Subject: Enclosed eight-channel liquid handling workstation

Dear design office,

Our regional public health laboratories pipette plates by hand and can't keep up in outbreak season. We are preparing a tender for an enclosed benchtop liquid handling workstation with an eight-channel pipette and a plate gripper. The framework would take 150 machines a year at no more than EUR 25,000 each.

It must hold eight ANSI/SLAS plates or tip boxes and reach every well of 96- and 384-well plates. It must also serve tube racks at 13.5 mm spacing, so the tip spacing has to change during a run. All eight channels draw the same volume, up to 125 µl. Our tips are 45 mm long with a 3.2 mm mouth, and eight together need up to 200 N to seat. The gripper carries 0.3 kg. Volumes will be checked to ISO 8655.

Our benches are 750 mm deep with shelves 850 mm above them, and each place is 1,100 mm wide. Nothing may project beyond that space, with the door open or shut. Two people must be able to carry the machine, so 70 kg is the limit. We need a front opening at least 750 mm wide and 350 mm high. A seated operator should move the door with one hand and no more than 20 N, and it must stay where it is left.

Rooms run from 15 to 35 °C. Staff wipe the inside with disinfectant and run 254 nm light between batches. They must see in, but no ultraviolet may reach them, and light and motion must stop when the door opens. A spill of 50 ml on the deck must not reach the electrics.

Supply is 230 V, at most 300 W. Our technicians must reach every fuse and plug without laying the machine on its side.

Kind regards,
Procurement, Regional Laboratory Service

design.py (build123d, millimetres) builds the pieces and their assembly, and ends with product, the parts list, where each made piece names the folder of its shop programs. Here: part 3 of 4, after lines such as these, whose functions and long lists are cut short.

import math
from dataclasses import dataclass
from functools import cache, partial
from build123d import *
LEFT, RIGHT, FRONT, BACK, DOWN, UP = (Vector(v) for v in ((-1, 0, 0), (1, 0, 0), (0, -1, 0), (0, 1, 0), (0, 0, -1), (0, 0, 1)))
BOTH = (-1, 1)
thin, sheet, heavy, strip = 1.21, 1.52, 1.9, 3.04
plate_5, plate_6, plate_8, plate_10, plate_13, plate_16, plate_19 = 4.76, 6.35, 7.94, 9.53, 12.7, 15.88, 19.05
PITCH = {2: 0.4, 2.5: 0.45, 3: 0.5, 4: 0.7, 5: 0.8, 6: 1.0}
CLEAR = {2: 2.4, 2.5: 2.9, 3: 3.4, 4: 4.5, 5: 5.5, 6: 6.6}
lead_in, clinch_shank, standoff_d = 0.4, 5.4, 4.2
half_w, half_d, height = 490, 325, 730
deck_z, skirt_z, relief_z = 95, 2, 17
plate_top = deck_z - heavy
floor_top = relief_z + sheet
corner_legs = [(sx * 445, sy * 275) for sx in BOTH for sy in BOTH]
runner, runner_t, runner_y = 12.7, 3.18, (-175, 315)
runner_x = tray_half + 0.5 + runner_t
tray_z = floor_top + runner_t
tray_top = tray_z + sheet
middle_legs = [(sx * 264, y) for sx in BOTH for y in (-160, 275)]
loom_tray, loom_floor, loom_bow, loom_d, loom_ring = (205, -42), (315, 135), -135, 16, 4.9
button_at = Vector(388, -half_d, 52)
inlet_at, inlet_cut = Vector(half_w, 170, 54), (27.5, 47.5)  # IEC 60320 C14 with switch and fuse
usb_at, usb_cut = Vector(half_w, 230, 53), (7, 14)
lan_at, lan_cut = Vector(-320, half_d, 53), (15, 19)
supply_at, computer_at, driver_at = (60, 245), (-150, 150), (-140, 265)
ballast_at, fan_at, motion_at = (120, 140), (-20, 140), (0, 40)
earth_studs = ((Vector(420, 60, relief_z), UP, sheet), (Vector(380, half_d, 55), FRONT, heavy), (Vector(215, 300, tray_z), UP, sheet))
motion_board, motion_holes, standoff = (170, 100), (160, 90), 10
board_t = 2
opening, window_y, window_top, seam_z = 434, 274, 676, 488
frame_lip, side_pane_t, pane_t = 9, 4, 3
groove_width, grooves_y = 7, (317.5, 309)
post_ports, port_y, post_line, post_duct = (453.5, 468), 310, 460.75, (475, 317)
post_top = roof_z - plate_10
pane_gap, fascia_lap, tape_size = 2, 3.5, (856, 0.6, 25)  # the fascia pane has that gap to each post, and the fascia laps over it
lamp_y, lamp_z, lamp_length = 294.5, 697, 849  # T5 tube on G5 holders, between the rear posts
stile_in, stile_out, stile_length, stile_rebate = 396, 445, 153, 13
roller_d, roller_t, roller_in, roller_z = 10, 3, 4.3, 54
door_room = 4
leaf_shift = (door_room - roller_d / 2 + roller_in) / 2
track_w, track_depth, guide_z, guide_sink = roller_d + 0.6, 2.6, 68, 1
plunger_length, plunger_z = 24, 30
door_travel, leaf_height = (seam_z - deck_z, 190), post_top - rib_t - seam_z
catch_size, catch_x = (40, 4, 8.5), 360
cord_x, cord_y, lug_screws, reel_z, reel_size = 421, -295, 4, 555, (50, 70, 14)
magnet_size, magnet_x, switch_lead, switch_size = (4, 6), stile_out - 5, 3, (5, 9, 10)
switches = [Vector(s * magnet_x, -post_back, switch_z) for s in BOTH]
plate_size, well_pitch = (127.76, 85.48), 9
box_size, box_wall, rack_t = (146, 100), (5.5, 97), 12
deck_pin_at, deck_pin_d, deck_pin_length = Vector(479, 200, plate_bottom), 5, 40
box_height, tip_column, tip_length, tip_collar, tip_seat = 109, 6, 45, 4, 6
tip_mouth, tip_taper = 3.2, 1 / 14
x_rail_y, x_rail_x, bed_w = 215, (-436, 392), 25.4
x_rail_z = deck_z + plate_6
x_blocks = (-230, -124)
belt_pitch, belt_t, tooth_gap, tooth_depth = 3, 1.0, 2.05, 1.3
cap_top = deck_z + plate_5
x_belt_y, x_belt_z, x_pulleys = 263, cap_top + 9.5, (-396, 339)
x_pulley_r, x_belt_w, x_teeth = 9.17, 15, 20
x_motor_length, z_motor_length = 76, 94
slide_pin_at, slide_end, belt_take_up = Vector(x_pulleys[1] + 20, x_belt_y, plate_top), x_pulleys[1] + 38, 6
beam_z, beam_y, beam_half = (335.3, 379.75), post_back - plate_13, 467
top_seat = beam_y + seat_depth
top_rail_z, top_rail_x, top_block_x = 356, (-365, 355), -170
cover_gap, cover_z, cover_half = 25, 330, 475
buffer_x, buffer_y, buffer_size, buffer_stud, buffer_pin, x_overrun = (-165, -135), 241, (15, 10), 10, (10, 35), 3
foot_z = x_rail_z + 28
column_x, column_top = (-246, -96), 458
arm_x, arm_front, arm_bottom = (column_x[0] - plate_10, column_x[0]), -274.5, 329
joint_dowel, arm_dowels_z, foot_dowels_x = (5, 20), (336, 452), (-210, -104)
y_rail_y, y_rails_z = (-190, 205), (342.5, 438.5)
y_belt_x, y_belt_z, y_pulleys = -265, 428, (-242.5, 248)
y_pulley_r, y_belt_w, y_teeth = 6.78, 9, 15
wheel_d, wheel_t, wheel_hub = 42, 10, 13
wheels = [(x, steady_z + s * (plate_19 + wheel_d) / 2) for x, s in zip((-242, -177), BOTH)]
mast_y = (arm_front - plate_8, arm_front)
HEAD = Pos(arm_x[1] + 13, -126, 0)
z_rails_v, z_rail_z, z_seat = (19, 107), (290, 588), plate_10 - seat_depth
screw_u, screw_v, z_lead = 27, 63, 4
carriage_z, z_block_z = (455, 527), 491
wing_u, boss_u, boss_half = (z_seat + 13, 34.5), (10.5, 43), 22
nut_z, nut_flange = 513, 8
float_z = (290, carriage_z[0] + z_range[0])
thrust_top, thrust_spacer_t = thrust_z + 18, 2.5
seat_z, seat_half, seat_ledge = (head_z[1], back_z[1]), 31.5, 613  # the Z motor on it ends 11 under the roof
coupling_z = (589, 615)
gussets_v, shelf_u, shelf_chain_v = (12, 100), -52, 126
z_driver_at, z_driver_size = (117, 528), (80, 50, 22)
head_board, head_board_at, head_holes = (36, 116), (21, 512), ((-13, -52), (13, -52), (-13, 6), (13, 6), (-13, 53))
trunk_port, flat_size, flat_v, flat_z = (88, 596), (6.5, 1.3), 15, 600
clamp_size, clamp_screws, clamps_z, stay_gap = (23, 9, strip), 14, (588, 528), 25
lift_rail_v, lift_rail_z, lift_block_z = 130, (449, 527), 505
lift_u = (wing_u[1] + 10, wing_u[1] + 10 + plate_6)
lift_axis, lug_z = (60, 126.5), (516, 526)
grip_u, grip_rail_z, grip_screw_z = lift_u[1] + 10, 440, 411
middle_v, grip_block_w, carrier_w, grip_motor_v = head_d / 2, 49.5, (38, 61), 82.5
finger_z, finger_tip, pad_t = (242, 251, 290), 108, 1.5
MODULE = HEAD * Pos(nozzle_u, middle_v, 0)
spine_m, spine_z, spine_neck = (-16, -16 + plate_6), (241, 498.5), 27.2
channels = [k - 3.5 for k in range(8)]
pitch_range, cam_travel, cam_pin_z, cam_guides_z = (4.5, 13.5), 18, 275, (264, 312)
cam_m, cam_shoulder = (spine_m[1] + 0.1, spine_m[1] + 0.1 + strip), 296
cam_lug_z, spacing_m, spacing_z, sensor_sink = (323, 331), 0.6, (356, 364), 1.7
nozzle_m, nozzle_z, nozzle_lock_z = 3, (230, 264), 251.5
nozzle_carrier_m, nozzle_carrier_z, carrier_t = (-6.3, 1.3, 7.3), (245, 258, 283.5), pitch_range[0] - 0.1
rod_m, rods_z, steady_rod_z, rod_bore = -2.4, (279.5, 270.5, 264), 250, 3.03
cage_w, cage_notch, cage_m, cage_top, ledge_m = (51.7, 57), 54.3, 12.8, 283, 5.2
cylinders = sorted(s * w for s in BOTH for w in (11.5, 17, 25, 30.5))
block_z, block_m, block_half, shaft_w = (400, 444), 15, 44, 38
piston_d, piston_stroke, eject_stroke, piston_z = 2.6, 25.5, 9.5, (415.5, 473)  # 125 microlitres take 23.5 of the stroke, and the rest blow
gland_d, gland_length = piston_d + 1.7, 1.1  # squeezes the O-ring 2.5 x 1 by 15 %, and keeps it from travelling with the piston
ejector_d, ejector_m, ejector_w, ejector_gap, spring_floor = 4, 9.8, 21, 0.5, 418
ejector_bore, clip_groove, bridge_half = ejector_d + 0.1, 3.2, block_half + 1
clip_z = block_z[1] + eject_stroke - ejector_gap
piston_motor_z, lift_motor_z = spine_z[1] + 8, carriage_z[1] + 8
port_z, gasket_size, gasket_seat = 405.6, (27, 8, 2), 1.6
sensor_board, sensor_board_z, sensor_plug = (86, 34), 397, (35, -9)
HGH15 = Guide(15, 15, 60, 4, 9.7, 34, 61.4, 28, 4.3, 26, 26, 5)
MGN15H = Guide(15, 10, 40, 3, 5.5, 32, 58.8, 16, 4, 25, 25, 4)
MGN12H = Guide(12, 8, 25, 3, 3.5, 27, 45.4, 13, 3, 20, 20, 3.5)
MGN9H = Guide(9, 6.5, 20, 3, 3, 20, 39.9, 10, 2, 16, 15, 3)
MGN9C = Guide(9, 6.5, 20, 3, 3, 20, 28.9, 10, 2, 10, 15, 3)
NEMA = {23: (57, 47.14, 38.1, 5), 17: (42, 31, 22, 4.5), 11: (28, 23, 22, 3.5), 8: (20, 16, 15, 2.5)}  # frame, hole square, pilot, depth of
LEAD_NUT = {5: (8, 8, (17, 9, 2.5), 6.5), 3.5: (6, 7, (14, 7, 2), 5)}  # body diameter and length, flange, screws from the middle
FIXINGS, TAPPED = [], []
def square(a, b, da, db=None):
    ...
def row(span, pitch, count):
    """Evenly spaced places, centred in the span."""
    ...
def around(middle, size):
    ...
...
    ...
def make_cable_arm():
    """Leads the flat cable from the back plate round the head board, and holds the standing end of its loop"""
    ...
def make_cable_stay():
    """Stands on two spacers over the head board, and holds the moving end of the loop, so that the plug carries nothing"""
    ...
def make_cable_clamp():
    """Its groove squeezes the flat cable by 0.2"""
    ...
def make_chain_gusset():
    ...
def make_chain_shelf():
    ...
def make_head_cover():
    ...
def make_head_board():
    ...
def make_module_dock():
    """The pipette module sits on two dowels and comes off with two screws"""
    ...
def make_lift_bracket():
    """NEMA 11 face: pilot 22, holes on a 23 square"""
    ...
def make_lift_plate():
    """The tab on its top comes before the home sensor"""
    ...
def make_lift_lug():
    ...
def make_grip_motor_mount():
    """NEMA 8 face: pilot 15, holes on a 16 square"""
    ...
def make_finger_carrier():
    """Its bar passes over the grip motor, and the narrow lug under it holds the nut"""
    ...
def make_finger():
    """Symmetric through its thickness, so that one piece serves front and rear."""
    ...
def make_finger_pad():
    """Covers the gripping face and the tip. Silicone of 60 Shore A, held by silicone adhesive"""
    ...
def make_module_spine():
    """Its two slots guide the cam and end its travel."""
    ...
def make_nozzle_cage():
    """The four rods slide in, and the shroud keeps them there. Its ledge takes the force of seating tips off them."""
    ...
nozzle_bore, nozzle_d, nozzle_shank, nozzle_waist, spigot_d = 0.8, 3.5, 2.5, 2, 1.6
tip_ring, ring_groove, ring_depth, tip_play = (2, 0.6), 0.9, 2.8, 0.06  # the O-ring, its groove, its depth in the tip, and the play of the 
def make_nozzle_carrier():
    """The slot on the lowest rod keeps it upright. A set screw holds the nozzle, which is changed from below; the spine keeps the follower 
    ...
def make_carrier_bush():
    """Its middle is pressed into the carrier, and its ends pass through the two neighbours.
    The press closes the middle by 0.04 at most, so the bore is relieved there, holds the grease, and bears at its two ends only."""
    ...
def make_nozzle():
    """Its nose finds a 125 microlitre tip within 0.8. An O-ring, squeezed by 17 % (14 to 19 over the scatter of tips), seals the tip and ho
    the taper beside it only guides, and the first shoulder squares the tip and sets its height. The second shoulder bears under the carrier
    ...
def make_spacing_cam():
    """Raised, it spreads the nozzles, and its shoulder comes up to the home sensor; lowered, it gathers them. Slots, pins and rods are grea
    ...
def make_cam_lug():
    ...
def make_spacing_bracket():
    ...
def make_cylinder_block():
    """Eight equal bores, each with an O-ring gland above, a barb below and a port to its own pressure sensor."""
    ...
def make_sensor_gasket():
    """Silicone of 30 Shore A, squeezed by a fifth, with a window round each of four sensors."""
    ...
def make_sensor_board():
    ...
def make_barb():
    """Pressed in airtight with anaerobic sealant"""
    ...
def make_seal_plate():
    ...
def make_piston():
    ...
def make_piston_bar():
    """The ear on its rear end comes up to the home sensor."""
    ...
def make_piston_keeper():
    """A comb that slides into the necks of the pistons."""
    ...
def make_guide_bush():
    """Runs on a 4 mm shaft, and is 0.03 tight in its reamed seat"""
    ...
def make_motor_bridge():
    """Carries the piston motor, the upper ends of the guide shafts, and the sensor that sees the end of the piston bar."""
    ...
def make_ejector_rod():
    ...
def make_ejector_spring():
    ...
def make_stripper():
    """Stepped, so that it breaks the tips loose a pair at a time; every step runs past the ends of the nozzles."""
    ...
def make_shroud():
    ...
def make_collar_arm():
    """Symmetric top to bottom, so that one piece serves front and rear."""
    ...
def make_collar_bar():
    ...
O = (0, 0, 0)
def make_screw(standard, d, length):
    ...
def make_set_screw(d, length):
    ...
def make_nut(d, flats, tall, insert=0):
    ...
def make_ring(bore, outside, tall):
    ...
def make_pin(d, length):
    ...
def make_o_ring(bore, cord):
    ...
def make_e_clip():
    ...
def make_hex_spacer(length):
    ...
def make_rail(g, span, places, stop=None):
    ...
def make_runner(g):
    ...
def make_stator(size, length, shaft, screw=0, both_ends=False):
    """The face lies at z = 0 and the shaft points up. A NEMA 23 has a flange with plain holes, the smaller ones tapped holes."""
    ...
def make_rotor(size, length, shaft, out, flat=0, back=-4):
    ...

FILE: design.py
def make_lead_nut(screw):
    """Its flange lies on z = 0 and its body below."""
    d, length, (long, wide, t), reach = LEAD_NUT[screw]
    with BuildPart() as part:
        prism(rounded(around(0, long), around(0, wide), 2), "z", (0, t))
        add(turned((0, -length), (d / 2 - 0.3, -length), (d / 2, 0.3 - length), (d / 2, 0), (0, 0)))
        holes([(0, 0, t)], DOWN, screw + 0.1, length + t)
        holes([(s * reach, 0, 0) for s in BOTH], UP, CLEAR[2], t)
    return part.part


def wheel_profile(r, width):
    half = width / 2 + 0.5
    return [(r + 2.8, -half - 1), (r + 2.8, -half), (r, -half), (r, half), (r + 2.8, half), (r + 2.8, half + 1)]


def grooves(r, width, teeth):
    """The tooth gaps of a timing pulley."""
    holes([(r * math.cos(a), r * math.sin(a), -width / 2 - 0.5) for a in (k * math.tau / teeth for k in range(teeth))], UP, 1.8, width + 1)


def make_pulley(r, width, teeth, shaft, screw, hub=None):
    """Without a hub, its set screw lies under the teeth."""
    rim = wheel_profile(r, width)
    end = rim[0][1]
    foot = [(shaft / 2, end - hub[1]), (hub[0] / 2, end - hub[1]), (hub[0] / 2, end)] if hub else [(shaft / 2, end)]
    with BuildPart() as part:
        add(turned(*foot, *rim, (shaft / 2, -end)))
        grooves(r, width, teeth)
        holes([(0, 0, end - hub[1] / 2 if hub else 0)], RIGHT, screw, 2 * r)
    return part.part


def make_idler(r, width, teeth, sleeve):
    rim = wheel_profile(r, width)
    with BuildPart() as part:
        add(turned((sleeve / 2 + 0.04, rim[0][1]), *rim, (sleeve / 2 + 0.04, rim[-1][1])))
        grooves(r, width, teeth)
    return part.part


def make_wheel(d, width, sleeve, edge):
    r, half, bore = d / 2, width / 2, sleeve / 2 + 0.04
    return turned((bore, -half), (r - edge, -half), (r, edge - half), (r, half - edge), (r - edge, half), (bore, half))


def make_roller_stud():
    """Its wheel is centred on z = 0."""
    head = roller_t / 2 + 0.05
    return turned((0, head + 0.45 - plate_6), (1.3, head + 0.45 - plate_6), (1.5, head + 0.75 - plate_6), (1.5, head), (2.5, head), (2.5, head + 0.4), (0, head + 0.4))


def make_plunger():
    return turned((0, -plunger_length), (1.7, -plunger_length), (2, 0.4 - plunger_length), (2, 0), (1.3, 0), (1.3, door_room - 0.3), (1, door_room), (0, door_room))


def make_balancer():
    """Its screws lie on y, and its cord leaves toward +x of them."""
    (wide, high, thick), edge = reel_size, post_line - cord_x + 2.5
    with BuildPart() as part:
        prism(rounded((edge - wide, edge), around(0, high), 2), "z", (0, thick))
        holes([(0, s.Z - reel_z, 0) for s in reel_fix[1].seats], UP, CLEAR[4], thick)
    return part.part


def make_z_driver():
    long, wide, tall = z_driver_size
    with BuildPart() as part:
        prism(rounded(around(0, long), around(0, wide), 2), "z", (0, tall))
        prism(rounded(around(0, long + 16), around(0, wide - 10), 2), "z", (0, z_driver_fix.grip))
        holes([(s.Z - z_driver_at[1], 0, 0) for s in z_driver_fix.seats], UP, CLEAR[3], z_driver_fix.grip)
    return part.part


def make_sleeve(width, sleeve, screw, span):
    """The standing hub of a wheel of that width."""
    r, half, bore = sleeve / 2, width / 2 + 0.05, screw / 2 + 0.05
    return turned((bore, span[0]), (r + 1.5, span[0]), (r + 1.5, -half), (r, -half), (r, half), (r + 1.5, half), (r + 1.5, span[1]), (bore, span[1]))


def make_belt(centres, r, t, width):
    with BuildPart() as part:
        with BuildSketch():
            SlotCenterToCenter(centres[1] - centres[0], 2 * (r + t))
            SlotCenterToCenter(centres[1] - centres[0], 2 * r, mode=Mode.SUBTRACT)
        extrude(amount=width / 2, both=True)
    return part.part


float_bearing_z, thrust_bearing_z = float_z[1] - 8, thrust_top - 14


def make_ball_screw():
    """12 x 4, ends machined for a 688 bearing below, and a pair of 608, a locknut and the coupling above."""
    top = coupling_z[0] + 10
    steps = [(4, float_bearing_z - 1, float_bearing_z + 5), (5, float_bearing_z + 5, float_z[1]), (6, float_z[1], thrust_bearing_z), (4, thrust_bearing_z, coupling_z[0]), (3, coupling_z[0], top)]
    with BuildPart() as part, Locations((0, 0, -thrust_bearing_z)):
        add(turned((0, steps[0][1]), *((r, z) for r, low, high in steps for z in (low, high)), (0, top)))
        block((2.5, 4), (-4, 4), (coupling_z[0], top), Mode.SUBTRACT)
    return part.part


def make_ball_nut():
    with BuildPart() as part:
        rounds([O], UP, 42, nut_flange)
        block((-15, 15), (-21, 21), (0, nut_flange), Mode.INTERSECT)
        rounds([O], DOWN, 22, 27)
        holes([(0, 0, nut_flange)], DOWN, 12.1, 40)
        holes([(0, s * 16, 0) for s in BOTH], UP, CLEAR[4], nut_flange)
        holes([(0, s * 16, ball_nut_fix.grip) for s in BOTH], UP, 7.6, nut_flange)
    return part.part


coupling_screws = (4.5, 15)


def make_coupling():
    length = coupling_z[1] - coupling_z[0]
    with BuildPart() as part:
        add(turned((3, 0), (10, 0), (10, length), (4, length), (4, 10.5), (3, 10.5)))
        holes([(0, 0, z) for z in coupling_screws], RIGHT, 4, 10)
    return part.part


def make_stop_pin(length):
    r = stop_d / 2
    with BuildPart() as part:
        add(turned((0, -stop_stud), (2, -stop_stud), (2, 0), (r, 0), (r, length - 1), (r - 1, length), (0, length)))
        with BuildSketch(Plane.XY.offset(length)):
            RegularPolygon(1.5, 6, major_radius=False)
        extrude(amount=-3, mode=Mode.SUBTRACT)
    return part.part


def make_buffer():
    r, tall = buffer_size[0] / 2, buffer_size[1]
    return turned((0, -buffer_stud), (1.6, -buffer_stud), (2, 0.4 - buffer_stud), (2, 0), (r, 0), (r, tall - 0.5), (r - 0.5, tall), (0, tall))


def make_home_sensor():
    length, wide, tall = sensor_size
    with BuildPart() as part:
        block((-6, length - 6), around(0, wide), (0, tall))
        holes([O], UP, 3.2, tall)
    return part.part


def make_chain_end():
    length, wide, tall = chain_end
    with BuildPart() as part:
        block(around(0, length), around(0, wide), (0, tall))
        block(around(0, length), around(0, wide - 4), (2, tall), Mode.SUBTRACT)
        holes([(s * chain_holes, 0, 0) for s in BOTH], UP, 3.3, 2)
    return part.part


def make_cable_clip(bore, reach):
    axis = [(-reach, -5, bore / 2 + clip_t)]
    with BuildPart() as part:
        block((-reach, 5), (-5, 5), (0, clip_t))
        rounds(axis, BACK, bore + 2 * clip_t, 10)
        holes(axis, BACK, bore, 10)
        holes([O], UP, 3.3, clip_t)
    return part.part


def case_thread(fix):
    return math.ceil(fix.length - fix.grip + 1)


def make_case(size, fix, at):
    """A closed unit that stands on the tray and is screwed from below."""
    with BuildPart() as part:
        prism(rounded(around(0, size[0]), around(0, size[1]), 3), "z", (0, size[2]))
        holes([(s.X - at[0], s.Y - at[1], 0) for s in fix.seats], UP, fix.d, case_thread(fix))
        if size[2] > 28:
            prism(slots([(0, y) for y in row((0, 0), 8, int(size[1] / 10))], size[0] - 30, 4), "z", (size[2] - 4, size[2]), Mode.SUBTRACT)
    return part.part


def make_fan():
    with BuildPart() as part:
        add(make_case((60, 60, 15), fan_fix, fan_at))
        holes([O], UP, 57, 15)
        rounds([(0, 0, 1)], UP, 26, 13)
        with PolarLocations(0, 7):
            block((10, 29), (-1, 1), (3, 12))
    return part.part


def make_mains_inlet():
    """Its flange lies on z = 0, with x upward."""
    with BuildPart() as part:
        prism(outline(*symmetric((29, -15, 3), (29, 15, 3), (3, 25, 4))[:3], (-3, 25, 4), (-29, 15, 3), (-29, -15, 3), (-3, -25, 4), (3, -25, 4)), "z", (0, 3))
        block(around(0, inlet_cut[1] - 0.5), around(0, inlet_cut[0] - 0.5), (-30, 0))
        block((-22, -5), (-12, 12), (-14, 3), Mode.SUBTRACT)
        block((10, 22), (-9.5, 9.5), (3, 6))
        block((-2, 7), (-12, 12), (3, 3.8))
        for x, y in ((-15, -7), (-15, 7), (-11, 0)):
            block(around(x, 4), around(y, 2), (-14, -1))
        holes([(0, s * 20, 3) for s in BOTH], DOWN, CLEAR[3], 3)
        sinks([(0, s * 20, 3) for s in BOTH], DOWN, 2.24 * 3, CLEAR[3])
    return part.part


def make_socket(cut):
    """A snap-in socket; its rim lies on z = 0, with x upward."""
    w, h = cut[0] - 0.2, cut[1] - 0.2
    with BuildPart() as part:
        block(around(0, h + 2), around(0, w + 2), (0, 0.8))
        prism(outline(*symmetric((h / 2, 0), (h / 2, -heavy - 0.05), (h / 2 + 0.6, -heavy - 0.05), (h / 2, -heavy - 4), (h / 2, -20))), "y", around(0, w))
        block(around(0, h - 2), around(0, w - 2), (-10, 0.8), Mode.SUBTRACT)
    return part.part


def make_button():
    return turned((0, -34), (9, -34), (9, -14), (11, -14), (11, 0), (14, 0), (14, 1), (13, 2), (9.5, 2), (9.5, 1.4), (9, 1.4), (9, 2.2), (0, 2.2))


def make_lamp():
    half = lamp_length / 2
    return turned((0, -half), (7.2, -half), (7.2, 9 - half), (8, 9 - half), (8, half - 9), (7.2, half - 9), (7.2, half), (0, half))


def make_lamp_holder():
    reach = post_line - lamp_length / 2
    with BuildPart() as part:
        block((-6, reach), (-7, 7), (0, 4))
        block((reach - 10, reach), (-8.5, 8.5), (0, 17))
        holes([O], UP, 3.3, 4)
    return part.part


def make_door_switch():
    """Its shoulder lies on z = 0, and its reed ends 1 inside the tip of the thread."""
    d, thread, head = switch_size
    with BuildPart() as part:
        add(turned((0, -thread), (d / 2 - 0.5, -thread), (d / 2, 0.5 - thread), (d / 2, 0), (0, 0)))
        with BuildSketch():
            RegularPolygon(4, 6, major_radius=False)
        extrude(amount=head)
    return part.part


def make_clinch_nut():
    return turned((2, -0.9), (clinch_shank / 2, -0.9), (clinch_shank / 2, 0), (3.95, 0), (3.95, 2), (2, 2))


def make_glazing_tape():
    with BuildPart() as part:
        Box(*tape_size)
    return part.part


def make_cable_bush(bore, d, wall, rim):
    r = d / 2
    return turned((bore / 2, -wall - 2), (r - 0.3, -wall - 2), (r + 0.4, -wall), (r, -wall), (r, 0), (r + 1, 0), (r + 1, rim), (bore / 2, rim))


def make_rubber_foot():
    return turned((0, -relief_z), (13, -relief_z), (15, 0), (3, 0), (3, 12), (0, 12))


def make_tip():
    low = tip_collar - tip_length
    return turned((0.25, low), (0.5, low), (1.95, -21), (1.95, 0), (2.2, 0), (2.2, tip_collar), (tip_mouth / 2, tip_collar), ((tip_mouth - 7 * tip_taper) / 2, tip_collar - 7), (1.35, -21))


# Places
def screws(size):
    return [f.datum * towards(s, -f.way) * make_screw(f.standard, f.d, f.length) for f in FIXINGS if f.size == size for s in f.seats]


def under(fix, k, thickness, x_dir):
    """The place of a small bought part that lies under the head of a screw."""
    return fix.datum * towards(fix.seats[k] + fix.way * thickness, -fix.way, x_dir)


def between(fix, x_dir, thickness=2):
    """The place of a small part that lies under the heads of two screws."""
    return fix.datum * towards((fix.seats[0] + fix.seats[1]) / 2 + fix.way * thickness, -fix.way, x_dir)


def spot(datum, *p):
    return list((datum * Pos(p)).position)


half_turn = Rot(0, 0, 180)
leaves = [Pos(x, -y, seam_z) for x, y in zip((0, -leaf_shift), grooves_y)]
stiles = [leaf * Pos(s * stile_out, 0, strip + stile_length / 2) * Rot(0, 90 - 90 * s, 0) for leaf in leaves for s in BOTH]
guide_rollers = [stiles[0] * towards((-roller_in, guide_sink - 0.1 - (plate_6 + roller_t) / 2, s * guide_z), FRONT) for s in BOTH]
door_rollers = guide_rollers + [stiles[2] * towards((-roller_in, (plate_6 - roller_t) / 2 - 0.5, s * roller_z), BACK) for s in BOTH]
catches = [(plate_6 / 2, leaf_height - catch_size[2]), (plate_6 / 2 - pane_t - catch_size[1], 0)]
mast_wheels = [towards((x, mast_y[0] - wheel_hub / 2, z), FRONT) for x, z in wheels]
earth_seats = [*((at + way * t, way) for at, way, t in earth_studs), (deck_earth_at, DOWN)]
standoffs = [*((s.X, s.Y, tray_z) for s in motion_fix.seats + tray_clip_fix.seats), *((s.X, s.Y, relief_z) for s in floor_clip_fix.seats)]
x_drive, x_return = (Pos(x, x_belt_y, x_belt_z) for x in x_pulleys)
y_return, y_drive = (towards((y_belt_x, y, y_belt_z), way, UP) for y, way in zip(y_pulleys, (LEFT, RIGHT)))
x_motor, y_motor = Pos(x_pulleys[0], x_belt_y, deck_z), towards((arm_x[1], y_pulleys[1], y_belt_z), LEFT, UP)
z_axis = HEAD * Pos(screw_u, screw_v, 0)
z_motor = z_axis * towards((0, 0, seat_z[1]), DOWN, RIGHT)
lift_motor, piston_motor = HEAD * towards((*lift_axis, lift_motor_z), DOWN, RIGHT), MODULE * towards((0, 0, piston_motor_z), DOWN, RIGHT)
spacing_motor, grip_motor = MODULE * towards((spacing_m, 0, spacing_z[1]), DOWN, RIGHT), HEAD * towards((grip_u, grip_motor_v, grip_screw_z), BACK, RIGHT)
finger_at = {s: HEAD * Pos(finger_fix[s].seats[0].X, middle_v + s * (carrier_w[1] + plate_6 / 2), finger_fix[s].seats[0].Z) for s in BOTH}
nozzles = [MODULE * Pos(nozzle_m, k * well_pitch, 0) for k in channels]
ejectors = [MODULE * Pos(ejector_m, s * ejector_w, 0) for s in BOTH]
y_hub = (16, 7)
y_hub_z = -y_belt_w / 2 - 1.5 - y_hub[1] / 2

if __name__ == "__main__":
    leg, side_frame, side_pane, roof_beam, nest, wall = make_leg(), make_side_frame(), make_side_pane(), make_roof_beam(), make_nest(), make_tip_box_wall()
    door_pane, catch, stile, door_lug, balancer = make_door_pane(), make_door_catch(), make_door_stile(), make_door_lug(), make_balancer()
    rail_end, gusset, carrier, finger, pad = make_rail_end(), make_chain_gusset(), make_finger_carrier(), make_finger(), make_finger_pad()
    nozzle, nozzle_carrier, barb, piston, bush, collar_arm = make_nozzle(), make_nozzle_carrier(), make_barb(), make_piston(), make_guide_bush(), make_collar_arm()
    ejector_rod, ejector_coil, sensor, end, clip, tip = make_ejector_rod(), make_ejector_spring(), make_home_sensor(), make_chain_end(), make_cable_clip(9, 13), make_tip()
    x_runner, runner_12, grip_runner, stop_pin = make_runner(HGH15), make_runner(MGN12H), make_runner(MGN9C), make_stop_pin(stop_length)
    y_rail, z_rail, spacer, holder, switch = make_rail(MGN12H, y_rail_y, y_holes), make_rail(MGN12H, z_rail_z, z_holes), make_hex_spacer(standoff), make_lamp_holder(), make_door_switch()
    door_roller, roller_stud, plunger, gasket = make_wheel(roller_d, roller_t, 3, 0.3), make_roller_stud(), make_plunger(), make_sensor_gasket()
    turn_side, turn_end = {-1: half_turn, 1: Pos()}, {-1: Pos(), 1: half_turn}
    assembly = Compound(children=[
        Pos(0, 0, deck_z) * make_plinth_shell(),  # Plinth shell-1
        Pos(0, 0, plate_top) * make_deck_plate(),  # Deck plate-1
        *[Pos(*p, floor_top) * leg for p in corner_legs + middle_legs],  # Leg
        *[Pos(*p, relief_z) * make_rubber_foot() for p in corner_legs],  # Rubber foot
        Pos(0, 0, relief_z) * make_plinth_floor(),  # Plinth floor-1
        *[Pos(s * runner_x, sum(runner_y) / 2, floor_top) * turn_end[s] * make_tray_runner() for s in BOTH],  # Tray runner
        Pos(0, 0, tray_z) * make_electrics_tray(),  # Electrics tray-1
        *[towards(s + FRONT * (sheet + heavy), FRONT) * make_clinch_nut() for s in tray_fix.seats],  # Clinch nut
        *[under(f, k, clip_t, RIGHT * s) * make_cable_clip(loom_d, loom_reach) for f in (tray_clip_fix, floor_clip_fix) for k, s in enumerate(BOTH)],  # Loom clip
        Pos(*supply_at, tray_top) * make_case((215, 115, 30), supply_fix, supply_at),  # Power supply-1
        Pos(*computer_at, tray_top) * make_case((130, 100, 36), computer_fix, computer_at),  # Computer-1
        Pos(*driver_at, tray_top) * make_case((118, 75, 34), driver_fix, driver_at),  # X driver-1
        Pos(*ballast_at, tray_top) * make_case((120, 40, 26), ballast_fix, ballast_at),  # Lamp ballast-1
        Pos(*fan_at, tray_top) * make_fan(),  # Fan-1
        *[Pos(p) * make_ring(3, standoff_d, standoff) for p in standoffs],  # Standoff
        Pos(*motion_at, tray_z + standoff) * make_motion_board(),  # Motion board-1
        *[towards(at, way) * turned((0, 0), (2, 0), (2, 11.5), (1.55, 12), (0, 12)) for at, way, _ in earth_studs],  # Earth stud
        *[towards(at, way) * make_ring(4.3, 8, 0.5) for at, way in earth_seats],  # Toothed washer
        *[towards(at + way * 0.5, way) * make_ring(4.3, 9, 0.8) for at, way in earth_seats],  # Earth lug
        *[Pos(s) * make_ring(5.3, 10, post_washer) for s in post_fix.seats],  # Post washer
        *[towards(at + way * (t + 1.3), way) * make_nut(4, 7, 3.2) for at, way, t in earth_studs],  # Nut M4
        *[Pos(*p, deck_z) * make_cable_bush(*bush_size["lead"]) for p in bushed["lead"]],  # Lead grommet
        Pos(*trunk_hole, deck_z) * make_cable_bush(*bush_size["trunk"]),  # Trunk grommet-1
        *[towards(p, way) * make_cable_bush(*bush_size["post"]) for leads, way in ((door_leads, BACK), (lamp_leads, FRONT)) for p in leads],  # Post grommet
        HEAD * towards((0, *trunk_port), LEFT) * make_cable_bush(*bush_size["head"]),  # Head grommet-1
        towards(inlet_at, RIGHT, UP) * make_mains_inlet(),  # Mains inlet-1
        *[towards(s + f.way * f.grip, f.way, BACK) * make_nut(3, 5.5, 2.4) for f in (inlet_fix, y_chain_fix) for s in f.seats],  # Nut M3

        towards(usb_at, RIGHT, UP) * make_socket(usb_cut),  # USB socket-1
        towards(lan_at, BACK, UP) * make_socket(lan_cut),  # Network socket-1
        towards(button_at, FRONT) * make_button(),  # Stop button-1
        towards(button_at + BACK * heavy, BACK) * make_nut(22, 25, 3),  # Button nut-1
        Pos(post_origin(-1, -1)) * make_front_left_post(),  # Front left post-1
        Pos(post_origin(1, -1)) * make_front_right_post(),  # Front right post-1
        Pos(post_origin(-1, 1)) * make_rear_left_post(),  # Rear left post-1
        Pos(post_origin(1, 1)) * make_rear_right_post(),  # Rear right post-1
        *[turn_side[s] * side_fix[1].place * side_frame for s in BOTH],  # Side frame
        *[turn_side[s] * side_fix[1].place * side_pane for s in BOTH],  # Side pane
        *[turn_end[s] * fascia_fix.place * roof_beam for s in BOTH],  # Roof beam
        roof_fix.place * make_roof(),  # Roof-1
        fascia_fix.place * make_fascia(),  # Fascia-1
        Pos(0, tape_size[1] / 2 - half_d, (window_top + post_top) / 2) * make_glazing_tape(),  # Glazing tape-1
        Pos(0, tape_size[1] - half_d, seam_z) * make_fascia_pane(),  # Fascia pane-1
        rear_fix.place * make_rear_panel(),  # Rear panel-1
        *[leaf * door_pane for leaf in leaves],  # Door pane
        leaves[0] * Pos(0, plate_6 / 2 - pane_t, 0) * half_turn * make_door_grip(),  # Door grip-1
        leaves[1] * Pos(0, plate_6 / 2, 0) * make_door_rib(),  # Door rib-1
        leaves[1] * Pos(0, 0, leaf_height) * make_door_cap(),  # Door cap-1
        *[leaf * Pos(s * catch_x, *at) * catch for leaf, at in zip(leaves, catches) for s in BOTH],  # Door catch
        *[p * stile for p in stiles],  # Door stile
        *[p * door_roller for p in door_rollers],  # Door roller
        *[p * roller_stud for p in door_rollers],  # Door roller stud
        *[p * towards((0, 0, s * plunger_z), RIGHT) * plunger for p in stiles[:2] for s in BOTH],  # Door plunger
        *[stiles[3] * towards((0, 0, s * plunger_z), RIGHT) * plunger for s in BOTH],  # Leaf plunger
        *[p * towards((magnet_x - stile_out, plate_6 / 2, 0), FRONT) * make_pin(*magnet_size) for p in stiles[:2]],  # Door magnet
        *[door_lug_fix[s].place * door_lug for s in BOTH],  # Door lug
        *[between(reel_fix[s], LEFT * s, reel_size[2]) * balancer for s in BOTH],  # Door balancer
        *[towards(p, BACK, UP) * switch for p in switches],  # Door switch
        steady_fix.place * make_steady_rail(),  # Steady rail-1
        towards((0, lamp_y, lamp_z), RIGHT) * make_lamp(),  # UV lamp-1
        *[under(holder_fix, k, 4, LEFT * s) * holder for k, s in enumerate(BOTH)],  # Lamp holder
        Pos(deck_pin_at) * make_pin(deck_pin_d, deck_pin_length),  # Deck pin-1
        *[Pos(*p, deck_z) * nest for p in nests],  # Nest
        Pos(box_at) * make_tip_box_base(),  # Tip box base-1
        *[Pos(box_at) * turn_end[s] * wall for s in BOTH],  # Tip box wall
        Pos(box_at + UP * box_wall[1]) * make_tip_rack(),  # Tip rack-1
        *[Pos(box_at + (*w, box_height)) * tip for w in wells[8 * tip_column:8 * tip_column + 8]],  # Tip
        x_rail_fix.place * make_rail_bed(),  # Rail bed-1
        Pos(x_rail_x[0], x_rail_y, x_rail_z) * make_rail(HGH15, x_rail_x, x_holes, rail_stop_at.X),  # X rail-1
        *[Pos(x, x_rail_y, x_rail_z) * x_runner for x in x_blocks],  # X block
        motor_cap_fix.place * make_motor_cap(),  # Motor cap-1
        x_motor * make_stator(23, x_motor_length, 8),  # X motor-1
        x_motor * make_rotor(23, x_motor_length, 8, 21, 15),  # X rotor-1
        x_drive * make_pulley(x_pulley_r, x_belt_w, x_teeth, 8, 4),  # X pulley-1
        slide_fix.place * make_idler_slide(),  # Idler slide-1
        Pos(slide_pin_at + DOWN * 5.5) * make_pin(5, 12),  # Slide pin-1
        towards((slide_pin_at.X + 2.5 + 16, x_belt_y, (deck_z + cap_top) / 2), RIGHT) * make_set_screw(3, 16),  # Set screw M3x16-1
        x_return * make_idler(x_pulley_r, x_belt_w, x_teeth, 9),  # X idler-1
        x_return * make_sleeve(x_belt_w + 3, 9, 5, (cap_top - x_belt_z, x_idler_fix.seats[0].Z - x_belt_z)),  # X idler hub-1
        Pos(sum(x_pulleys) / 2, x_belt_y, x_belt_z) * make_belt(x_pulleys, x_pulley_r, belt_t, x_belt_w),  # X belt-1
        beam_fix.place * make_rear_beam(),  # Rear beam-1
        towards((top_rail_x[0], top_seat, top_rail_z), FRONT, RIGHT) * make_rail(MGN15H, top_rail_x, top_holes),  # Upper rail-1
        towards((top_block_x, top_seat, top_rail_z), FRONT, RIGHT) * make_runner(MGN15H),  # Upper block-1
        *[towards((s.X, beam_y, s.Z), FRONT) * make_hex_spacer(cover_gap) for s in cover_fix.seats],  # Cover spacer
        cover_fix.place * make_rail_cover(),  # Rail cover-1
        foot_fix.place * make_column_foot(),  # Column foot-1
        column_fix.place * make_column(),  # Column-1
        *[Pos(x, x_rail_y, foot_z + plate_13 - joint_dowel[1] / 2) * make_pin(*joint_dowel) for x in foot_dowels_x],  # Foot dowel
        *[towards((column_x[0] - joint_dowel[1] / 2, x_rail_y, z), RIGHT) * make_pin(*joint_dowel) for z in arm_dowels_z],  # Arm dowel
        tow_fix.place * make_chain_bracket(),  # Chain bracket-1
        stay_fix.place * make_column_stay(),  # Column stay-1
        jaw_fix.place * make_x_belt_jaw(),  # X belt jaw-1
        x_clamp_fix.place * make_x_belt_clamp(),  # X belt clamp-1
        buffer_lug_fix.place * make_buffer_lug(),  # Buffer lug-1
        *[towards(at, RIGHT * s) * make_buffer() for at, s in zip(buffers_at, BOTH)],  # X buffer
        *[Pos(at + DOWN * plate_10) * make_pin(*buffer_pin) for at in x_stops_at],  # X end pin
        *[under(f, k, clip_t, way) * clip for f, way in ((clip_fix, RIGHT), (arm_clip_fix, DOWN)) for k in range(2)],  # Cable clip
        arm_fix.place * make_arm(),  # Arm-1
        *[towards((arm_x[1], y_rail_y[0], z), RIGHT, BACK) * y_rail for z in y_rails_z],  # Y rail
        *[HEAD * towards((-MGN12H.block_h, z_rails_v[1], z), RIGHT, BACK) * runner_12 for z in y_rails_z],  # Y block
        y_motor * make_stator(17, 68, 5, 3),  # Y motor-1
        y_motor * make_rotor(17, 68, 5, 31, 20),  # Y rotor-1
        *[under(y_motor_fix, k, 0.5, UP) * make_ring(3.2, 7, 0.5) for k in range(4)],  # Washer M3
        y_drive * make_pulley(y_pulley_r, y_belt_w, y_teeth, 5, 3, y_hub),  # Y pulley-1
        y_return * make_idler(y_pulley_r, y_belt_w, y_teeth, 7),  # Y idler-1
        y_return * make_sleeve(y_belt_w + 3, 7, 4, (y_belt_x - arm_x[0], y_belt_x - y_idler_fix.seats[0].X)),  # Y idler hub-1
        towards((y_belt_x, sum(y_pulleys) / 2, y_belt_z), LEFT, BACK) * make_belt(y_pulleys, y_pulley_r, belt_t, y_belt_w),  # Y belt-1
        duct_fix.place * make_cable_duct(),  # Cable duct-1
        mast_foot_fix.place * make_mast_foot(),  # Mast foot-1
        mast_fix.place * make_mast(),  # Mast-1
        *[p * make_wheel(wheel_d, wheel_t, 9, 1) for p in mast_wheels],  # Mast roller
        *[p * make_sleeve(wheel_t, 9, 5, around(0, wheel_hub)) for p in mast_wheels],  # Mast roller hub
        y_block_fix.place * make_back_plate(),  # Back plate-1
        y_bracket_fix.place * make_y_belt_bracket(),  # Y belt bracket-1
        y_clamp_fix.place * make_y_belt_clamp(),  # Y belt clamp-1
        *[HEAD * towards((z_seat, v, z_rail_z[0]), RIGHT, UP) * z_rail for v in z_rails_v],  # Z rail
        *[HEAD * towards((z_seat, v, z_block_z), RIGHT, UP) * runner_12 for v in z_rails_v],  # Z block
        *[HEAD * Pos(plate_10, s.Y, s.Z) * rail_end for s in rail_end_fix.seats],  # Rail end
        float_fix.place * make_float_block(),  # Float block-1
        thrust_fix.place * make_thrust_block(),  # Thrust block-1
        thrust_cap_fix.place * make_thrust_cap(),  # Thrust cap-1
        z_axis * Pos(0, 0, thrust_bearing_z) * make_ball_screw(),  # Ball screw-1
        z_axis * Pos(0, 0, nut_z) * make_ball_nut(),  # Ball nut-1
        z_axis * Pos(0, 0, float_bearing_z) * make_ring(8, 10.6, 5),  # Float bearing inner-1
        z_axis * Pos(0, 0, float_bearing_z) * make_ring(11, 16, 5),  # Float bearing outer-1
        *[z_axis * Pos(0, 0, thrust_bearing_z + z) * make_ring(8, 12.5, 7) for z in (0, 7)],  # Thrust bearing inner
        *[z_axis * Pos(0, 0, thrust_bearing_z + z) * make_ring(13, 22, 7) for z in (0, 7)],  # Thrust bearing outer
        z_axis * Pos(0, 0, thrust_top) * make_thrust_spacer(),  # Thrust spacer-1
        z_axis * Pos(0, 0, thrust_top + thrust_spacer_t) * make_nut(8, 13, 6.8, 2.4),  # Locknut-1
        z_axis * Pos(0, 0, coupling_z[0]) * make_coupling(),  # Coupling-1
        x_drive * towards((7.5, 0, 0), RIGHT) * make_set_screw(4, 4),  # Set screw M4x4-1
        *[z_axis * towards((r + 6, 0, coupling_z[0] + z), RIGHT) * make_set_screw(4, 6) for r, z in zip((2.5, 3.5), coupling_screws)],  # Set screw M4x6
        y_drive * towards((7, 0, y_hub_z), RIGHT) * make_set_screw(3, 5),  # Set screw M3x5-1
        seat_fix.place * make_motor_seat(),  # Motor seat-1
        z_motor * make_stator(23, z_motor_length, 8),  # Z motor-1
        z_motor * make_rotor(23, z_motor_length, 8, 21, 15),  # Z rotor-1
        between(z_driver_fix, UP) * make_z_driver(),  # Z driver-1
        *[Pos(0, v - gussets_v[0], 0) * gusset_fix.place * gusset for v in gussets_v],  # Chain gusset
        shelf_fix.place * make_chain_shelf(),  # Chain shelf-1
        cable_arm_fix.place * make_cable_arm(),  # Cable arm-1
        cable_stay_fix.place * make_cable_stay(),  # Cable stay-1
        *[f.place * make_cable_clamp() for f in (upper_clamp_fix, lower_clamp_fix)],  # Cable clamp
        *[HEAD * towards((head_board_u + board_t, s.Y, s.Z), RIGHT) * make_hex_spacer(stay_gap) for s in cable_stay_fix.seats],  # Stay spacer
        head_cover_fix[-1].place * make_head_cover(),  # Head cover-1
        z_block_fix.place * make_z_carriage(),  # Z carriage-1
        board_stay_fix.place * make_board_stay(),  # Board stay-1
        dock_fix.place * make_module_dock(),  # Module dock-1
        *[HEAD * towards((dock_u[1] - 7, middle_v + w, z), RIGHT) * make_pin(4, 12) for w, z in dowels],  # Dock dowel
        *[HEAD * towards(p, RIGHT) * spacer for p in board_posts],  # Hex spacer
        HEAD * towards((head_board_u, *head_board_at), RIGHT, BACK) * make_head_board(),  # Head board-1
        HEAD * towards((wing_u[1], lift_rail_v, lift_rail_z[0]), RIGHT, UP) * make_rail(MGN9H, lift_rail_z, lift_holes),  # Lift rail-1
        HEAD * towards((wing_u[1], lift_rail_v, lift_block_z), RIGHT, UP) * make_runner(MGN9H),  # Lift block-1
        lift_bracket_fix.place * make_lift_bracket(),  # Lift bracket-1
        lift_motor * make_stator(11, 32, 5, 2.5),  # Lift motor-1
        lift_motor * make_rotor(11, 32, 5, 57),  # Lift screw-1
        between(lift_nut_fix, RIGHT, lift_nut_fix.grip) * make_lead_nut(5),  # Lift nut-1
        lift_block_fix.place * make_lift_plate(),  # Lift plate-1
        lug_fix.place * make_lift_lug(),  # Lift lug-1
        HEAD * towards((lift_u[1], grip_rail_v[0], grip_rail_z), RIGHT, BACK) * make_rail(MGN9C, grip_rail_v, grip_holes),  # Grip rail-1
        *[HEAD * towards((lift_u[1], middle_v + s * grip_block_w, grip_rail_z), RIGHT, BACK) * grip_runner for s in BOTH],  # Grip block
        grip_mount_fix.place * make_grip_motor_mount(),  # Grip motor mount-1
        grip_motor * make_stator(8, 30, 3.5, 2, True),  # Grip motor-1
        grip_motor * make_rotor(8, 30, 3.5, 46, back=37),  # Grip screw-1
        *[between(f, UP, f.grip) * make_lead_nut(3.5) for f in grip_nut_fix.values()],  # Grip nut
        *[carrier_fix[s].place * carrier for s in BOTH],  # Finger carrier
        *[finger_at[s] * finger for s in BOTH],  # Finger
        *[HEAD * Pos(finger_tip, middle_v + s * carrier_w[1], sum(finger_z[:2]) / 2) * Rot(90 + 90 * s, 0, 0) * pad for s in BOTH],  # Finger pad
        module_fix.place * make_module_spine(),  # Module spine-1
        *[MODULE * towards((cam_m[1], 0, z), LEFT) * make_pin(3, 8) for z in cam_guides_z],  # Cam guide pin
        MODULE * Pos(cam_m[0], 0, cam_pin_z) * make_spacing_cam(),  # Spacing cam-1
        cam_lug_fix.place * make_cam_lug(),  # Cam lug-1
        spacing_bracket_fix.place * make_spacing_bracket(),  # Spacing bracket-1
        spacing_motor * make_stator(8, 30, 3.5, 2),  # Spacing motor-1
        spacing_motor * make_rotor(8, 30, 3.5, 60),  # Spacing screw-1
        between(spacing_nut_fix, RIGHT, spacing_nut_fix.grip) * make_lead_nut(3.5),  # Spacing nut-1
        cage_fix.place * make_nozzle_cage(),  # Nozzle cage-1
        *[MODULE * towards((rod_m, -cage_w[1], z), BACK) * make_pin(3, 2 * cage_w[1]) for z in (*rods_z, steady_rod_z)],  # Carrier rod
        *[p * Pos(-nozzle_m, 0, nozzle_carrier_z[0]) * nozzle_carrier for p in nozzles],  # Nozzle carrier
        *[p * towards((rod_m - nozzle_m, 0, rods_z[n % 3]), BACK) * make_carrier_bush() for n, p in enumerate(nozzles)],  # Carrier bush
        *[p * Pos(0, 0, nozzle_z[0]) * nozzle for p in nozzles],  # Nozzle
        *[p * Pos(0, 0, nozzle_z[0] + tip_seat - ring_depth) * make_o_ring(*tip_ring) for p in nozzles],  # Tip seal
        *[p * towards((nozzle_waist / 2 + 3, 0, nozzle_lock_z), RIGHT) * make_set_screw(2, 3) for p in nozzles],  # Set screw M2x3
        *[p * towards((nozzle_carrier_m[0] - nozzle_m - 3, 0, cam_pin_z), RIGHT) * make_pin(2, 6) for p in nozzles],  # Follower pin
        block_fix.place * make_cylinder_block(),  # Cylinder block-1
        *[MODULE * Pos(0, w, block_z[0]) * barb for w in cylinders],  # Barb
        *[MODULE * towards((block_m - gasket_seat, s * ejector_w, port_z), RIGHT, BACK) * gasket for s in BOTH],  # Sensor gasket
        MODULE * towards((block_m + board_t, 0, sensor_board_z), LEFT, FRONT) * make_sensor_board(),  # Sensor board-1
        *[MODULE * Pos(0, w, block_z[1] - gland_length / 2) * make_o_ring(2.5, 1) for w in cylinders],  # Piston seal
        seal_fix.place * make_seal_plate(),  # Seal plate-1
        *[MODULE * Pos(0, s * shaft_w, block_z[1] - 11) * make_pin(4, 73) for s in BOTH],  # Guide shaft
        keeper_fix.place * make_piston_bar(),  # Piston bar-1
        *[MODULE * Pos(0, s * shaft_w, block_z[1] + eject_stroke) * bush for s in BOTH],  # Guide bush
        *[MODULE * Pos(0, w, piston_z[0]) * piston for w in cylinders],  # Piston
        keeper_fix.place * make_piston_keeper(),  # Piston keeper-1
        bridge_fix.place * make_motor_bridge(),  # Motor bridge-1
        piston_motor * make_stator(11, 51, 5, 2.5),  # Piston motor-1
        piston_motor * make_rotor(11, 51, 5, 57),  # Piston screw-1
        between(piston_nut_fix, RIGHT, piston_nut_fix.grip) * make_lead_nut(5),  # Piston nut-1
        *[p * Pos(0, 0, spine_z[0]) * ejector_rod for p in ejectors],  # Ejector rod
        *[p * Pos(0, 0, spring_floor) * ejector_coil for p in ejectors],  # Ejector spring
        *[p * Pos(0, 0, clip_z) * make_e_clip() for p in ejectors],  # E-clip

        stripper_fix.place * make_stripper(),  # Stripper-1
        collar_fix[-1].place * make_shroud(),  # Shroud-1
        *[collar_fix[s].place * Rot(90 + 90 * s, 0, 0) * collar_arm for s in BOTH],  # Collar arm
        latch_fix[-1].place * make_collar_bar(),  # Collar bar-1
        *[p * stop_pin for p in (*(towards(at, LEFT) for at in y_stops_at), HEAD * towards(lift_stop_at, RIGHT))],  # Stop pin
        Pos(rail_stop_at) * make_stop_pin(rail_stop_length),  # Rail stop-1
        *[between(f, way) * end for f, way in ((x_chain_fix, RIGHT), (x_tow_fix, RIGHT), (y_chain_fix, BACK), (y_tow_fix, BACK))],  # Chain end
        *[under(f, 0, sensor_size[2], way) * sensor for f, way in zip(SENSORS, (RIGHT, FRONT, DOWN, RIGHT, DOWN, DOWN, DOWN))],  # Home sensor
        *screws("ISO10642 M3x6"),  # Countersunk screw M3x6
        *screws("ISO10642 M3x8"),  # Countersunk screw M3x8
        *screws("ISO10642 M3x10"),  # Countersunk screw M3x10
        *screws("ISO10642 M3x12"),  # Countersunk screw M3x12
        *screws("ISO10642 M3x16"),  # Countersunk screw M3x16
        *screws("ISO10642 M4x12"),  # Countersunk screw M4x12
        *screws("ISO10642 M4x16"),  # Countersunk screw M4x16
        *screws("ISO10642 M5x20"),  # Countersunk screw M5x20
        *screws("ISO10642 M6x20"),  # Countersunk screw M6x20
        *screws("ISO4762 M2x6"),  # Cap screw M2x6
        *screws("ISO4762 M2x8"),  # Cap screw M2x8
        *screws("ISO4762 M2x10"),  # Cap screw M2x10
        *screws("ISO4762 M2x16"),  # Cap screw M2x16
        *screws("ISO4762 M2.5x8"),  # Cap screw M2.5x8
        *screws("ISO4762 M2.5x12"),  # Cap screw M2.5x12
        *screws("ISO4762 M3x6"),  # Cap screw M3x6
        *screws("ISO4762 M3x8"),  # Cap screw M3x8
        *screws("ISO4762 M3x10"),  # Cap screw M3x10
        *screws("ISO4762 M3x12"),  # Cap screw M3x12
        *screws("ISO4762 M3x14"),  # Cap screw M3x14
        *screws("ISO4762 M3x16"),  # Cap screw M3x16
        *screws("ISO4762 M3x20"),  # Cap screw M3x20
        *screws("ISO4762 M4x6"),  # Cap screw M4x6
        *screws("ISO4762 M4x10"),  # Cap screw M4x10
        *screws("ISO4762 M4x12"),  # Cap screw M4x12
        *screws("ISO4762 M4x16"),  # Cap screw M4x16
        *screws("ISO4762 M4x20"),  # Cap screw M4x20
        *screws("ISO4762 M4x22"),  # Cap screw M4x22
        *screws("ISO4762 M4x25"),  # Cap screw M4x25
        *screws("ISO4762 M5x20"),  # Cap screw M5x20
        *screws("ISO4762 M5x22"),  # Cap screw M5x22
        *screws("ISO4762 M5x25"),  # Cap screw M5x25
        *screws("ISO4762 M5x40"),  # Cap screw M5x40
        *screws("ISO7380 M3x4"),  # Button screw M3x4
        *screws("ISO7380 M3x6"),  # Button screw M3x6
        *screws("ISO7380 M3x8"),  # Button screw M3x8
        *screws("ISO7380 M3x10"),  # Button screw M3x10
        *screws("ISO7380 M3x12"),  # Button screw M3x12
        *screws("ISO7380 M4x6"),  # Button screw M4x6
        *screws("ISO7380 M4x8"),  # Button screw M4x8
        *screws("ISO7380 M4x10"),  # Button screw M4x10
        *screws("ISO7380 M4x12"),  # Button screw M4x12
        *screws("ISO7380 M5x20"),  # Button screw M5x20
        *screws("ISO7380 M5x25"),  # Button screw M5x25
        *screws("ISO7380 M6x12"),  # Button screw M6x12
    ])

    def many(name, *numbers):
        """many("Nest", 8): copies 1 to 8. many("Barb", 3, 5): copies 3 to 5."""
        return [f"{name}-{k}" for k in range(numbers[0] if len(numbers) > 1 else 1, numbers[-1] + 1)]

    def first(*names):
        return [f"{name}-1" for name in names]

    def put(copies, way=None, travel=30):
        copies = [copies] if isinstance(copies, str) else copies
        return {"put": copies, "from": list(way), "travel": travel} if way else {"put": copies}

    def fasten(*fixes):
        return [put(f.copies, -f.way, f.length + 12) for f in fixes]

    def group(name, steps, way, travel):
        return [{"group": name, "steps": steps}, put("@" + name, way, travel)]

    def made(material, finish, *names, **more):
        return {n: {"folder": n.lower().replace(" ", "_"), "material": material, "finish": finish, **more} for n in names}

    def tap(d, start, end, male=False, pitch=None):
        return {"male": male, "d": d, "pitch": pitch or PITCH[d], "from": list(start), "to": list(end)}

    def unit(name, grams, finish="steel", material="steel", threads=()):
        return {"bought": name, "grams": grams, "finish": finish, "material": material, **({"threads": list(threads)} if threads else {})}

    def guide(name, g, rail, runner, length, grams, finish="steel"):
        name = f"linear guide {name}, rail {length:.0f} long"
        taps = [tap(g.screw, (*p, g.block_h), (*p, g.block_h - g.thread)) for p in square(0, 0, g.along, g.across)]
        return {rail: unit(name, round(6.7e-3 * g.rail_w * g.rail_h * length)), runner: unit(name, grams, finish, threads=taps)}

    def motor(name, size, screw, parts, finish="black paint"):
        taps = [tap(screw, (*p, 0), (*p, -NEMA[size][3])) for p in square(0, 0, NEMA[size][1])] if screw else ()
        (stator, grams), *others = parts.items()
        return {stator: unit(name, grams, finish, threads=taps), **{n: unit(name, g, *(("brass", "brass") if "nut" in n else ())) for n, g in others}}

    def case(name, grams, finish, fix, at):
        return unit(name, grams, finish, "aluminium", [tap(fix.d, (s.X - at[0], s.Y - at[1], 0), (s.X - at[0], s.Y - at[1], case_thread(fix))) for s in fix.seats])

    blue, white, grey, satin, black = "#7488a3 paint", "#dedfe2 paint", "#cbcbc9 paint", "aluminium", "black plastic"
    AL, AL_SHEET, STAINLESS = "aluminium 6061-T6", "aluminium 5052-H32", "stainless steel 304"
    posts = ["Front left post", "Front right post", "Rear left post", "Rear right post"]
    lamp_name, x_idler_name, y_idler_name = "germicidal lamp T5 21 W 254 nm with G5 holders", "idler pulley HTD 3M 20 teeth on two ball bearings", "idler pulley HTD 3M 15 teeth on two ball bearings"
    wheel_name, roller_name = "acetal track roller 42 x 10 on two ball bearings, with eccentric hub", "acetal guide roller 10 x 3 on a press-in stud"
    pieces = {
        **made(AL_SHEET, white, "Plinth shell", "Roof", "Rail cover"),
        **made(AL_SHEET, blue, "Side frame", "Fascia"),
        **made(AL_SHEET, "#6b6b6b paint", "Rear panel"),
        **made(AL_SHEET, grey, "Head cover", "Cable duct"),
        **made(AL_SHEET, satin, "Plinth floor", "Electrics tray", "Tip box wall", "Chain bracket", "Cable arm"),
        **made("aluminium 6063-T6", satin, "Tray runner"),
        **made("aluminium 6063-T6", blue, *posts),
        **made(AL, grey, "Column", "Arm", "Back plate"),
        **made(AL, "#e9e9eb paint", "Nest", "Door stile"),
        **made(AL, satin, "Deck plate", "Leg", "Roof beam", "Rail bed", "Rear beam", "Column foot", "Column stay", "X belt jaw", "X belt clamp", "Mast foot", "Mast", "Y belt bracket", "Y belt clamp",
               "Float block", "Thrust block", "Thrust cap", "Motor seat", "Z carriage", "Board stay", "Chain gusset", "Chain shelf", "Module dock", "Lift bracket", "Lift plate", "Lift lug", "Grip motor mount",
               "Finger carrier", "Finger", "Module spine", "Nozzle cage", "Cam lug", "Spacing bracket", "Cylinder block", "Seal plate", "Piston bar", "Motor bridge", "Collar arm", "Collar bar",
               "Steady rail", "Motor cap", "Buffer lug", "Door lug", "Stripper", "Cable stay", "Cable clamp"),
        **made("acrylic", "clear", "Side pane", "Fascia pane", "Door pane", "Door grip", "Door rib", "Door cap", "Door catch"),
        **made("acetal (POM)", "white plastic", "Carrier bush", "Tip box base"),
        **made("acetal (POM)", black, "Rail end"),
        **made("acetal (POM)", "#7f9cbd plastic", "Tip rack"),
        **made("PA12", "#e2e0d6 plastic", "Shroud"),
        **made("silicone", "black rubber", "Finger pad"),
        **made("silicone", "white rubber", "Sensor gasket"),
        **made("stainless steel 303", "stainless steel", "Thrust spacer", "Ejector rod"),
        **made("stainless steel 316", "stainless steel", "Nozzle", "Barb", "Piston"),
        **made(STAINLESS, "stainless steel", "Piston keeper", "Ejector spring", "Idler slide"),
        **made("brass C360", "brass", "Guide bush", "Spacing cam", "Nozzle carrier"),
        **made("FR4", "green", "Motion board", "Head board", "Sensor board"),
        **{f.name: {"bought": f.size, "finish": blue if f.size == fascia_fix.size else "stainless steel"} for f in FIXINGS},
        **{f"Set screw M{d}x{n}": {"bought": f"ISO4026 M{d}x{n}"} for d, n in ((2, 3), (3, 5), (3, 16), (4, 4), (4, 6))},
        **{f"Nut M{d}": {"bought": f"ISO4032 M{d}"} for d in (3, 4)},
        **{name: {"bought": size} for name, size in (
            ("Washer M3", "ISO7089 M3"), ("Locknut", "ISO10511 M8x1"), ("Slide pin", "ISO2338 5x12"), *((n, "ISO2338 {}x{}".format(*joint_dowel)) for n in ("Foot dowel", "Arm dowel")),
            ("Standoff", "STANDOFF M3x10"), ("Earth stud", "STUD M4x12"), ("E-clip", f"DIN6799 {clip_groove}"), ("Door magnet", "MAGNET {}x{}".format(*magnet_size)),
            ("Clinch nut", "CLINCH M4"), ("Tip seal", "ORING {}x{}".format(*tip_ring)), ("X end pin", "ISO2338 {}x{}".format(*buffer_pin)),
            ("Deck pin", f"ISO2338 {deck_pin_d}x{deck_pin_length}"), ("Dock dowel", "ISO2338 4x12"), ("Cam guide pin", "ISO2338 3x8"), ("Follower pin", "ISO2338 2x6"), ("Piston seal", "ORING 2.5x1"),
            ("Float bearing inner", "BEARING 688"), ("Float bearing outer", "BEARING 688"), ("Thrust bearing inner", "BEARING 608"), ("Thrust bearing outer", "BEARING 608"))},
        **guide("HGH15CA", HGH15, "X rail", "X block", x_rail_x[1] - x_rail_x[0], 180, "blackened steel"),
        **guide("MGN15H", MGN15H, "Upper rail", "Upper block", top_rail_x[1] - top_rail_x[0], 92),
        **guide("MGN12H", MGN12H, "Y rail", "Y block", y_rail_y[1] - y_rail_y[0], 54),
        **guide("MGN12H", MGN12H, "Z rail", "Z block", z_rail_z[1] - z_rail_z[0], 54),
        **guide("MGN9H", MGN9H, "Lift rail", "Lift block", lift_rail_z[1] - lift_rail_z[0], 26),
        **guide("MGN9C", MGN9C, "Grip rail", "Grip block", grip_rail_v[1] - grip_rail_v[0], 16),
        **motor("stepper motor NEMA 23 1.2 Nm 24 V 3 A with 1000-line encoder", 23, 0, {"X motor": 690, "X rotor": 170}),
        **motor("stepper motor NEMA 17 0.45 Nm 24 V 1.5 A with encoder and built-on RS-485 driver", 17, 3, {"Y motor": 390, "Y rotor": 90}),
        **motor("stepper motor NEMA 23 0.6 Nm 24 V 2 A with encoder and power-off brake", 23, 0, {"Z motor": 760, "Z rotor": 200}, grey),
        **motor("lead screw stepper motor NEMA 11 0.06 Nm 0.67 A, Tr5 x 2 with flanged nut", 11, 2.5, {"Lift motor": 95, "Lift screw": 32, "Lift nut": 6}),
        **motor("lead screw stepper motor NEMA 11 0.12 Nm 1 A, Tr5 x 1 with preloaded flanged nut", 11, 2.5, {"Piston motor": 155, "Piston screw": 48, "Piston nut": 6}),
        **motor("lead screw stepper motor NEMA 8 0.018 Nm 0.5 A, Tr3.5 x 1 with flanged nut", 8, 2, {"Spacing motor": 48, "Spacing screw": 15, "Spacing nut": 2}),
        **motor("lead screw stepper motor NEMA 8 0.018 Nm 0.5 A, double shaft Tr3.5 x 1 left and right with flanged nuts", 8, 2, {"Grip motor": 48, "Grip screw": 16, "Grip nut": 1.6}),
        "Ball screw": unit("ball screw 1204 C7", 225, threads=[tap(8, (0, 0, 15.5), (0, 0, coupling_z[0] - thrust_bearing_z), True, 1)]),
        "Ball nut": unit("ball screw 1204 C7", 100),
        "Coupling": unit("disc coupling 20 x 26, bores 6 and 8", 19, satin, satin, [tap(4, (10, 0, z), (r, 0, z)) for r, z in zip((3, 4), coupling_screws)]),
        "X pulley": unit("timing pulley HTD 3M 20 teeth, bore 8", 15, satin, satin, [tap(4, (9, 0, 0), (4, 0, 0))]),
        "Y pulley": unit("timing pulley HTD 3M 15 teeth, bore 5", 8, satin, satin, [tap(3, (8, 0, y_hub_z), (2.5, 0, y_hub_z))]),
        "X idler": unit(x_idler_name, 11, satin, satin), "X idler hub": unit(x_idler_name, 7),
        "Y idler": unit(y_idler_name, 3, satin, satin), "Y idler hub": unit(y_idler_name, 6),
        "X belt": unit("timing belt HTD 1530-3M-15", 40, "black rubber", "rubber"),
        "Y belt": unit("timing belt HTD 1026-3M-9", 17, "black rubber", "rubber"),
        "Mast roller": unit(wheel_name, 22, "white plastic", "plastic"), "Mast roller hub": unit(wheel_name, 6, "blackened steel"),
        "Door roller": unit(roller_name, 0.3, "white plastic", "plastic"), "Door roller stud": unit(roller_name, 0.4),
        **{name: unit(f"press-fit spring plunger 4 x {plunger_length} with acetal nose, stroke 6, {force} N", 1.7, "stainless steel", "stainless steel")
           for name, force in (("Door plunger", "10 to 16"), ("Leaf plunger", "2 to 4"))},
        "Door balancer": unit("constant-force spring balancer 8.5 N with 500 of steel cord", 60, "white plastic", "plastic"),
        "Z driver": unit("closed-loop stepper driver 24 V 3 A RS-485 with brake output", 110, "black paint", "aluminium"),
        "Carrier rod": unit("hardened and ground 440C stainless shaft 3 x 114 h6", 6.3, "stainless steel", "stainless steel"),
        "Guide shaft": unit("hardened and ground 440C stainless shaft 4 x 73 h6", 7.2, "stainless steel", "stainless steel"),
        **{name: unit(f"stopper pin M4 with urethane sleeve {stop_d} x {n}", grams, finish, threads=[tap(4, O, (0, 0, -stop_stud), True)])
           for name, n, grams, finish in (("Stop pin", stop_length, 4, black), ("Rail stop", rail_stop_length, 1.2, "white plastic"))},
        **{name: unit(f"hex spacer M3 x {n}, male and female", n / 6, "brass", "brass", [tap(3, O, (0, 0, -5), True), tap(3, (0, 0, n), (0, 0, n - 7))])
           for name, n in (("Hex spacer", standoff), ("Cover spacer", cover_gap), ("Stay spacer", stay_gap))},
        "X buffer": unit("urethane rubber buffer {} x {}, 90 Shore A, with stud M4 x {}".format(*buffer_size, buffer_stud), 5, "black rubber", "rubber", [tap(4, O, (0, 0, -buffer_stud), True)]),
        "Home sensor": unit("reflective optical home sensor 24 V NPN 15 mA", 2, black, "plastic"),
        "Chain end": unit("end bracket of a 10 x 12 cable chain", 3, black, "plastic"),
        "Cable clip": unit("nylon P-clip 9", 1, "white plastic", "plastic"),
        "Loom clip": unit(f"nylon P-clip {loom_d}", 2, "white plastic", "plastic"),
        "Door switch": unit("barrel reed door switch M5, 24 V 0.5 A, closes by 2.5 mT and opens by 1 mT", 2, "white plastic", "plastic", [tap(switch_size[0], O, (0, 0, -switch_size[1]), True)]),
        "Glazing tape": unit("double-sided acrylic foam tape {2} x {1}, {0} long".format(*tape_size), 9, "grey plastic", "foam"),
        "UV lamp": unit(lamp_name, 110, "#f2f2f4 paint", "glass"), "Lamp holder": unit(lamp_name, 7, "white plastic", "plastic"),
        "Power supply": case("enclosed power supply 230 V to 24 V 350 W", 760, satin, supply_fix, supply_at),
        "Computer": case("fanless embedded computer 24 V 15 W", 480, "black paint", computer_fix, computer_at),
        "X driver": case("closed-loop stepper driver 24 V 4 A RS-485 with logic supply", 280, "black paint", driver_fix, driver_at),
        "Lamp ballast": case("electronic ballast 24 V 30 W", 130, white, ballast_fix, ballast_at),
        "Fan": {**case("fan 60 x 15 24 V 2 W", 32, black, fan_fix, fan_at), "material": "plastic"},
        "Mains inlet": unit("mains inlet IEC 60320 C14 250 V 6 A with filter, switch and fuse", 55, black, "plastic"),
        "USB socket": unit("snap-in USB socket", 2, black, "plastic"),
        "Network socket": unit("snap-in RJ45 socket", 5, black, "plastic"),
        "Stop button": unit("latching run and stop button 22 mm, two contacts, 24 V 3 A", 30, "white plastic", threads=[tap(22, O, (0, 0, -14), True, 1)]),
        "Button nut": unit("nut M22 x 1 of the button", 4, threads=[tap(22, O, (0, 0, 3), False, 1)]),
        **{f"{kind.title()} grommet": unit(f"rubber sleeve grommet {bore:g} x {d:g}", d / 12, "black rubber", "rubber") for kind, (bore, d, _, _) in bush_size.items()},
        "Toothed washer": unit("toothed lock washer DIN 6797 M4", 0.15),
        "Post washer": unit("toothed lock washer DIN 6797 M5", 0.25),
        "Earth lug": unit("ring terminal M4", 0.4, "brass", "brass"),
        "Rubber foot": unit("rubber foot 30 x 17 with stud M6 x 12", 18, "black rubber", "rubber", [tap(6, O, (0, 0, 12), True)]),
        "Tip": {**unit("pipette tip 125 microlitres", 0.15, "clear", "plastic"), "prop": True},
    }
    pieces["X rail"]["threads"] = [tap(4, *((rail_stop_at.X - x_rail_x[0], 0, HGH15.rail_h - z) for z in (0, 8)))]

    rollers_of = {1: (1, 2), 2: (3, 4)}
    door = lambda k: [f"Door pane-{k}", *many("Door stile", 2 * k - 1, 2 * k), *many("Door catch", 2 * k - 1, 2 * k), *(f"Door roller stud-{j}" for j in rollers_of[k])]
    bodies = {
        "frame": [],
        "column": [*first("Column foot", "Column", "Column stay", "Upper block", "X belt jaw", "X belt clamp", "Arm", "Y motor", "Y idler hub", "Y belt", "Cable duct", "Mast foot", "Mast", "Chain bracket"),
                   *many("Foot dowel", 2), *many("Arm dowel", 2), "Buffer lug-1", *many("X buffer", 2),
                   *many("X block", 2), *many("Y rail", 2), *many("Mast roller hub", 2), *many("Cable clip", 4), *many("Washer M3", 4), *many("Stop pin", 2), *many("Chain end", 2, 3), *many("Nut M3", 3, 4), "Home sensor-2"],
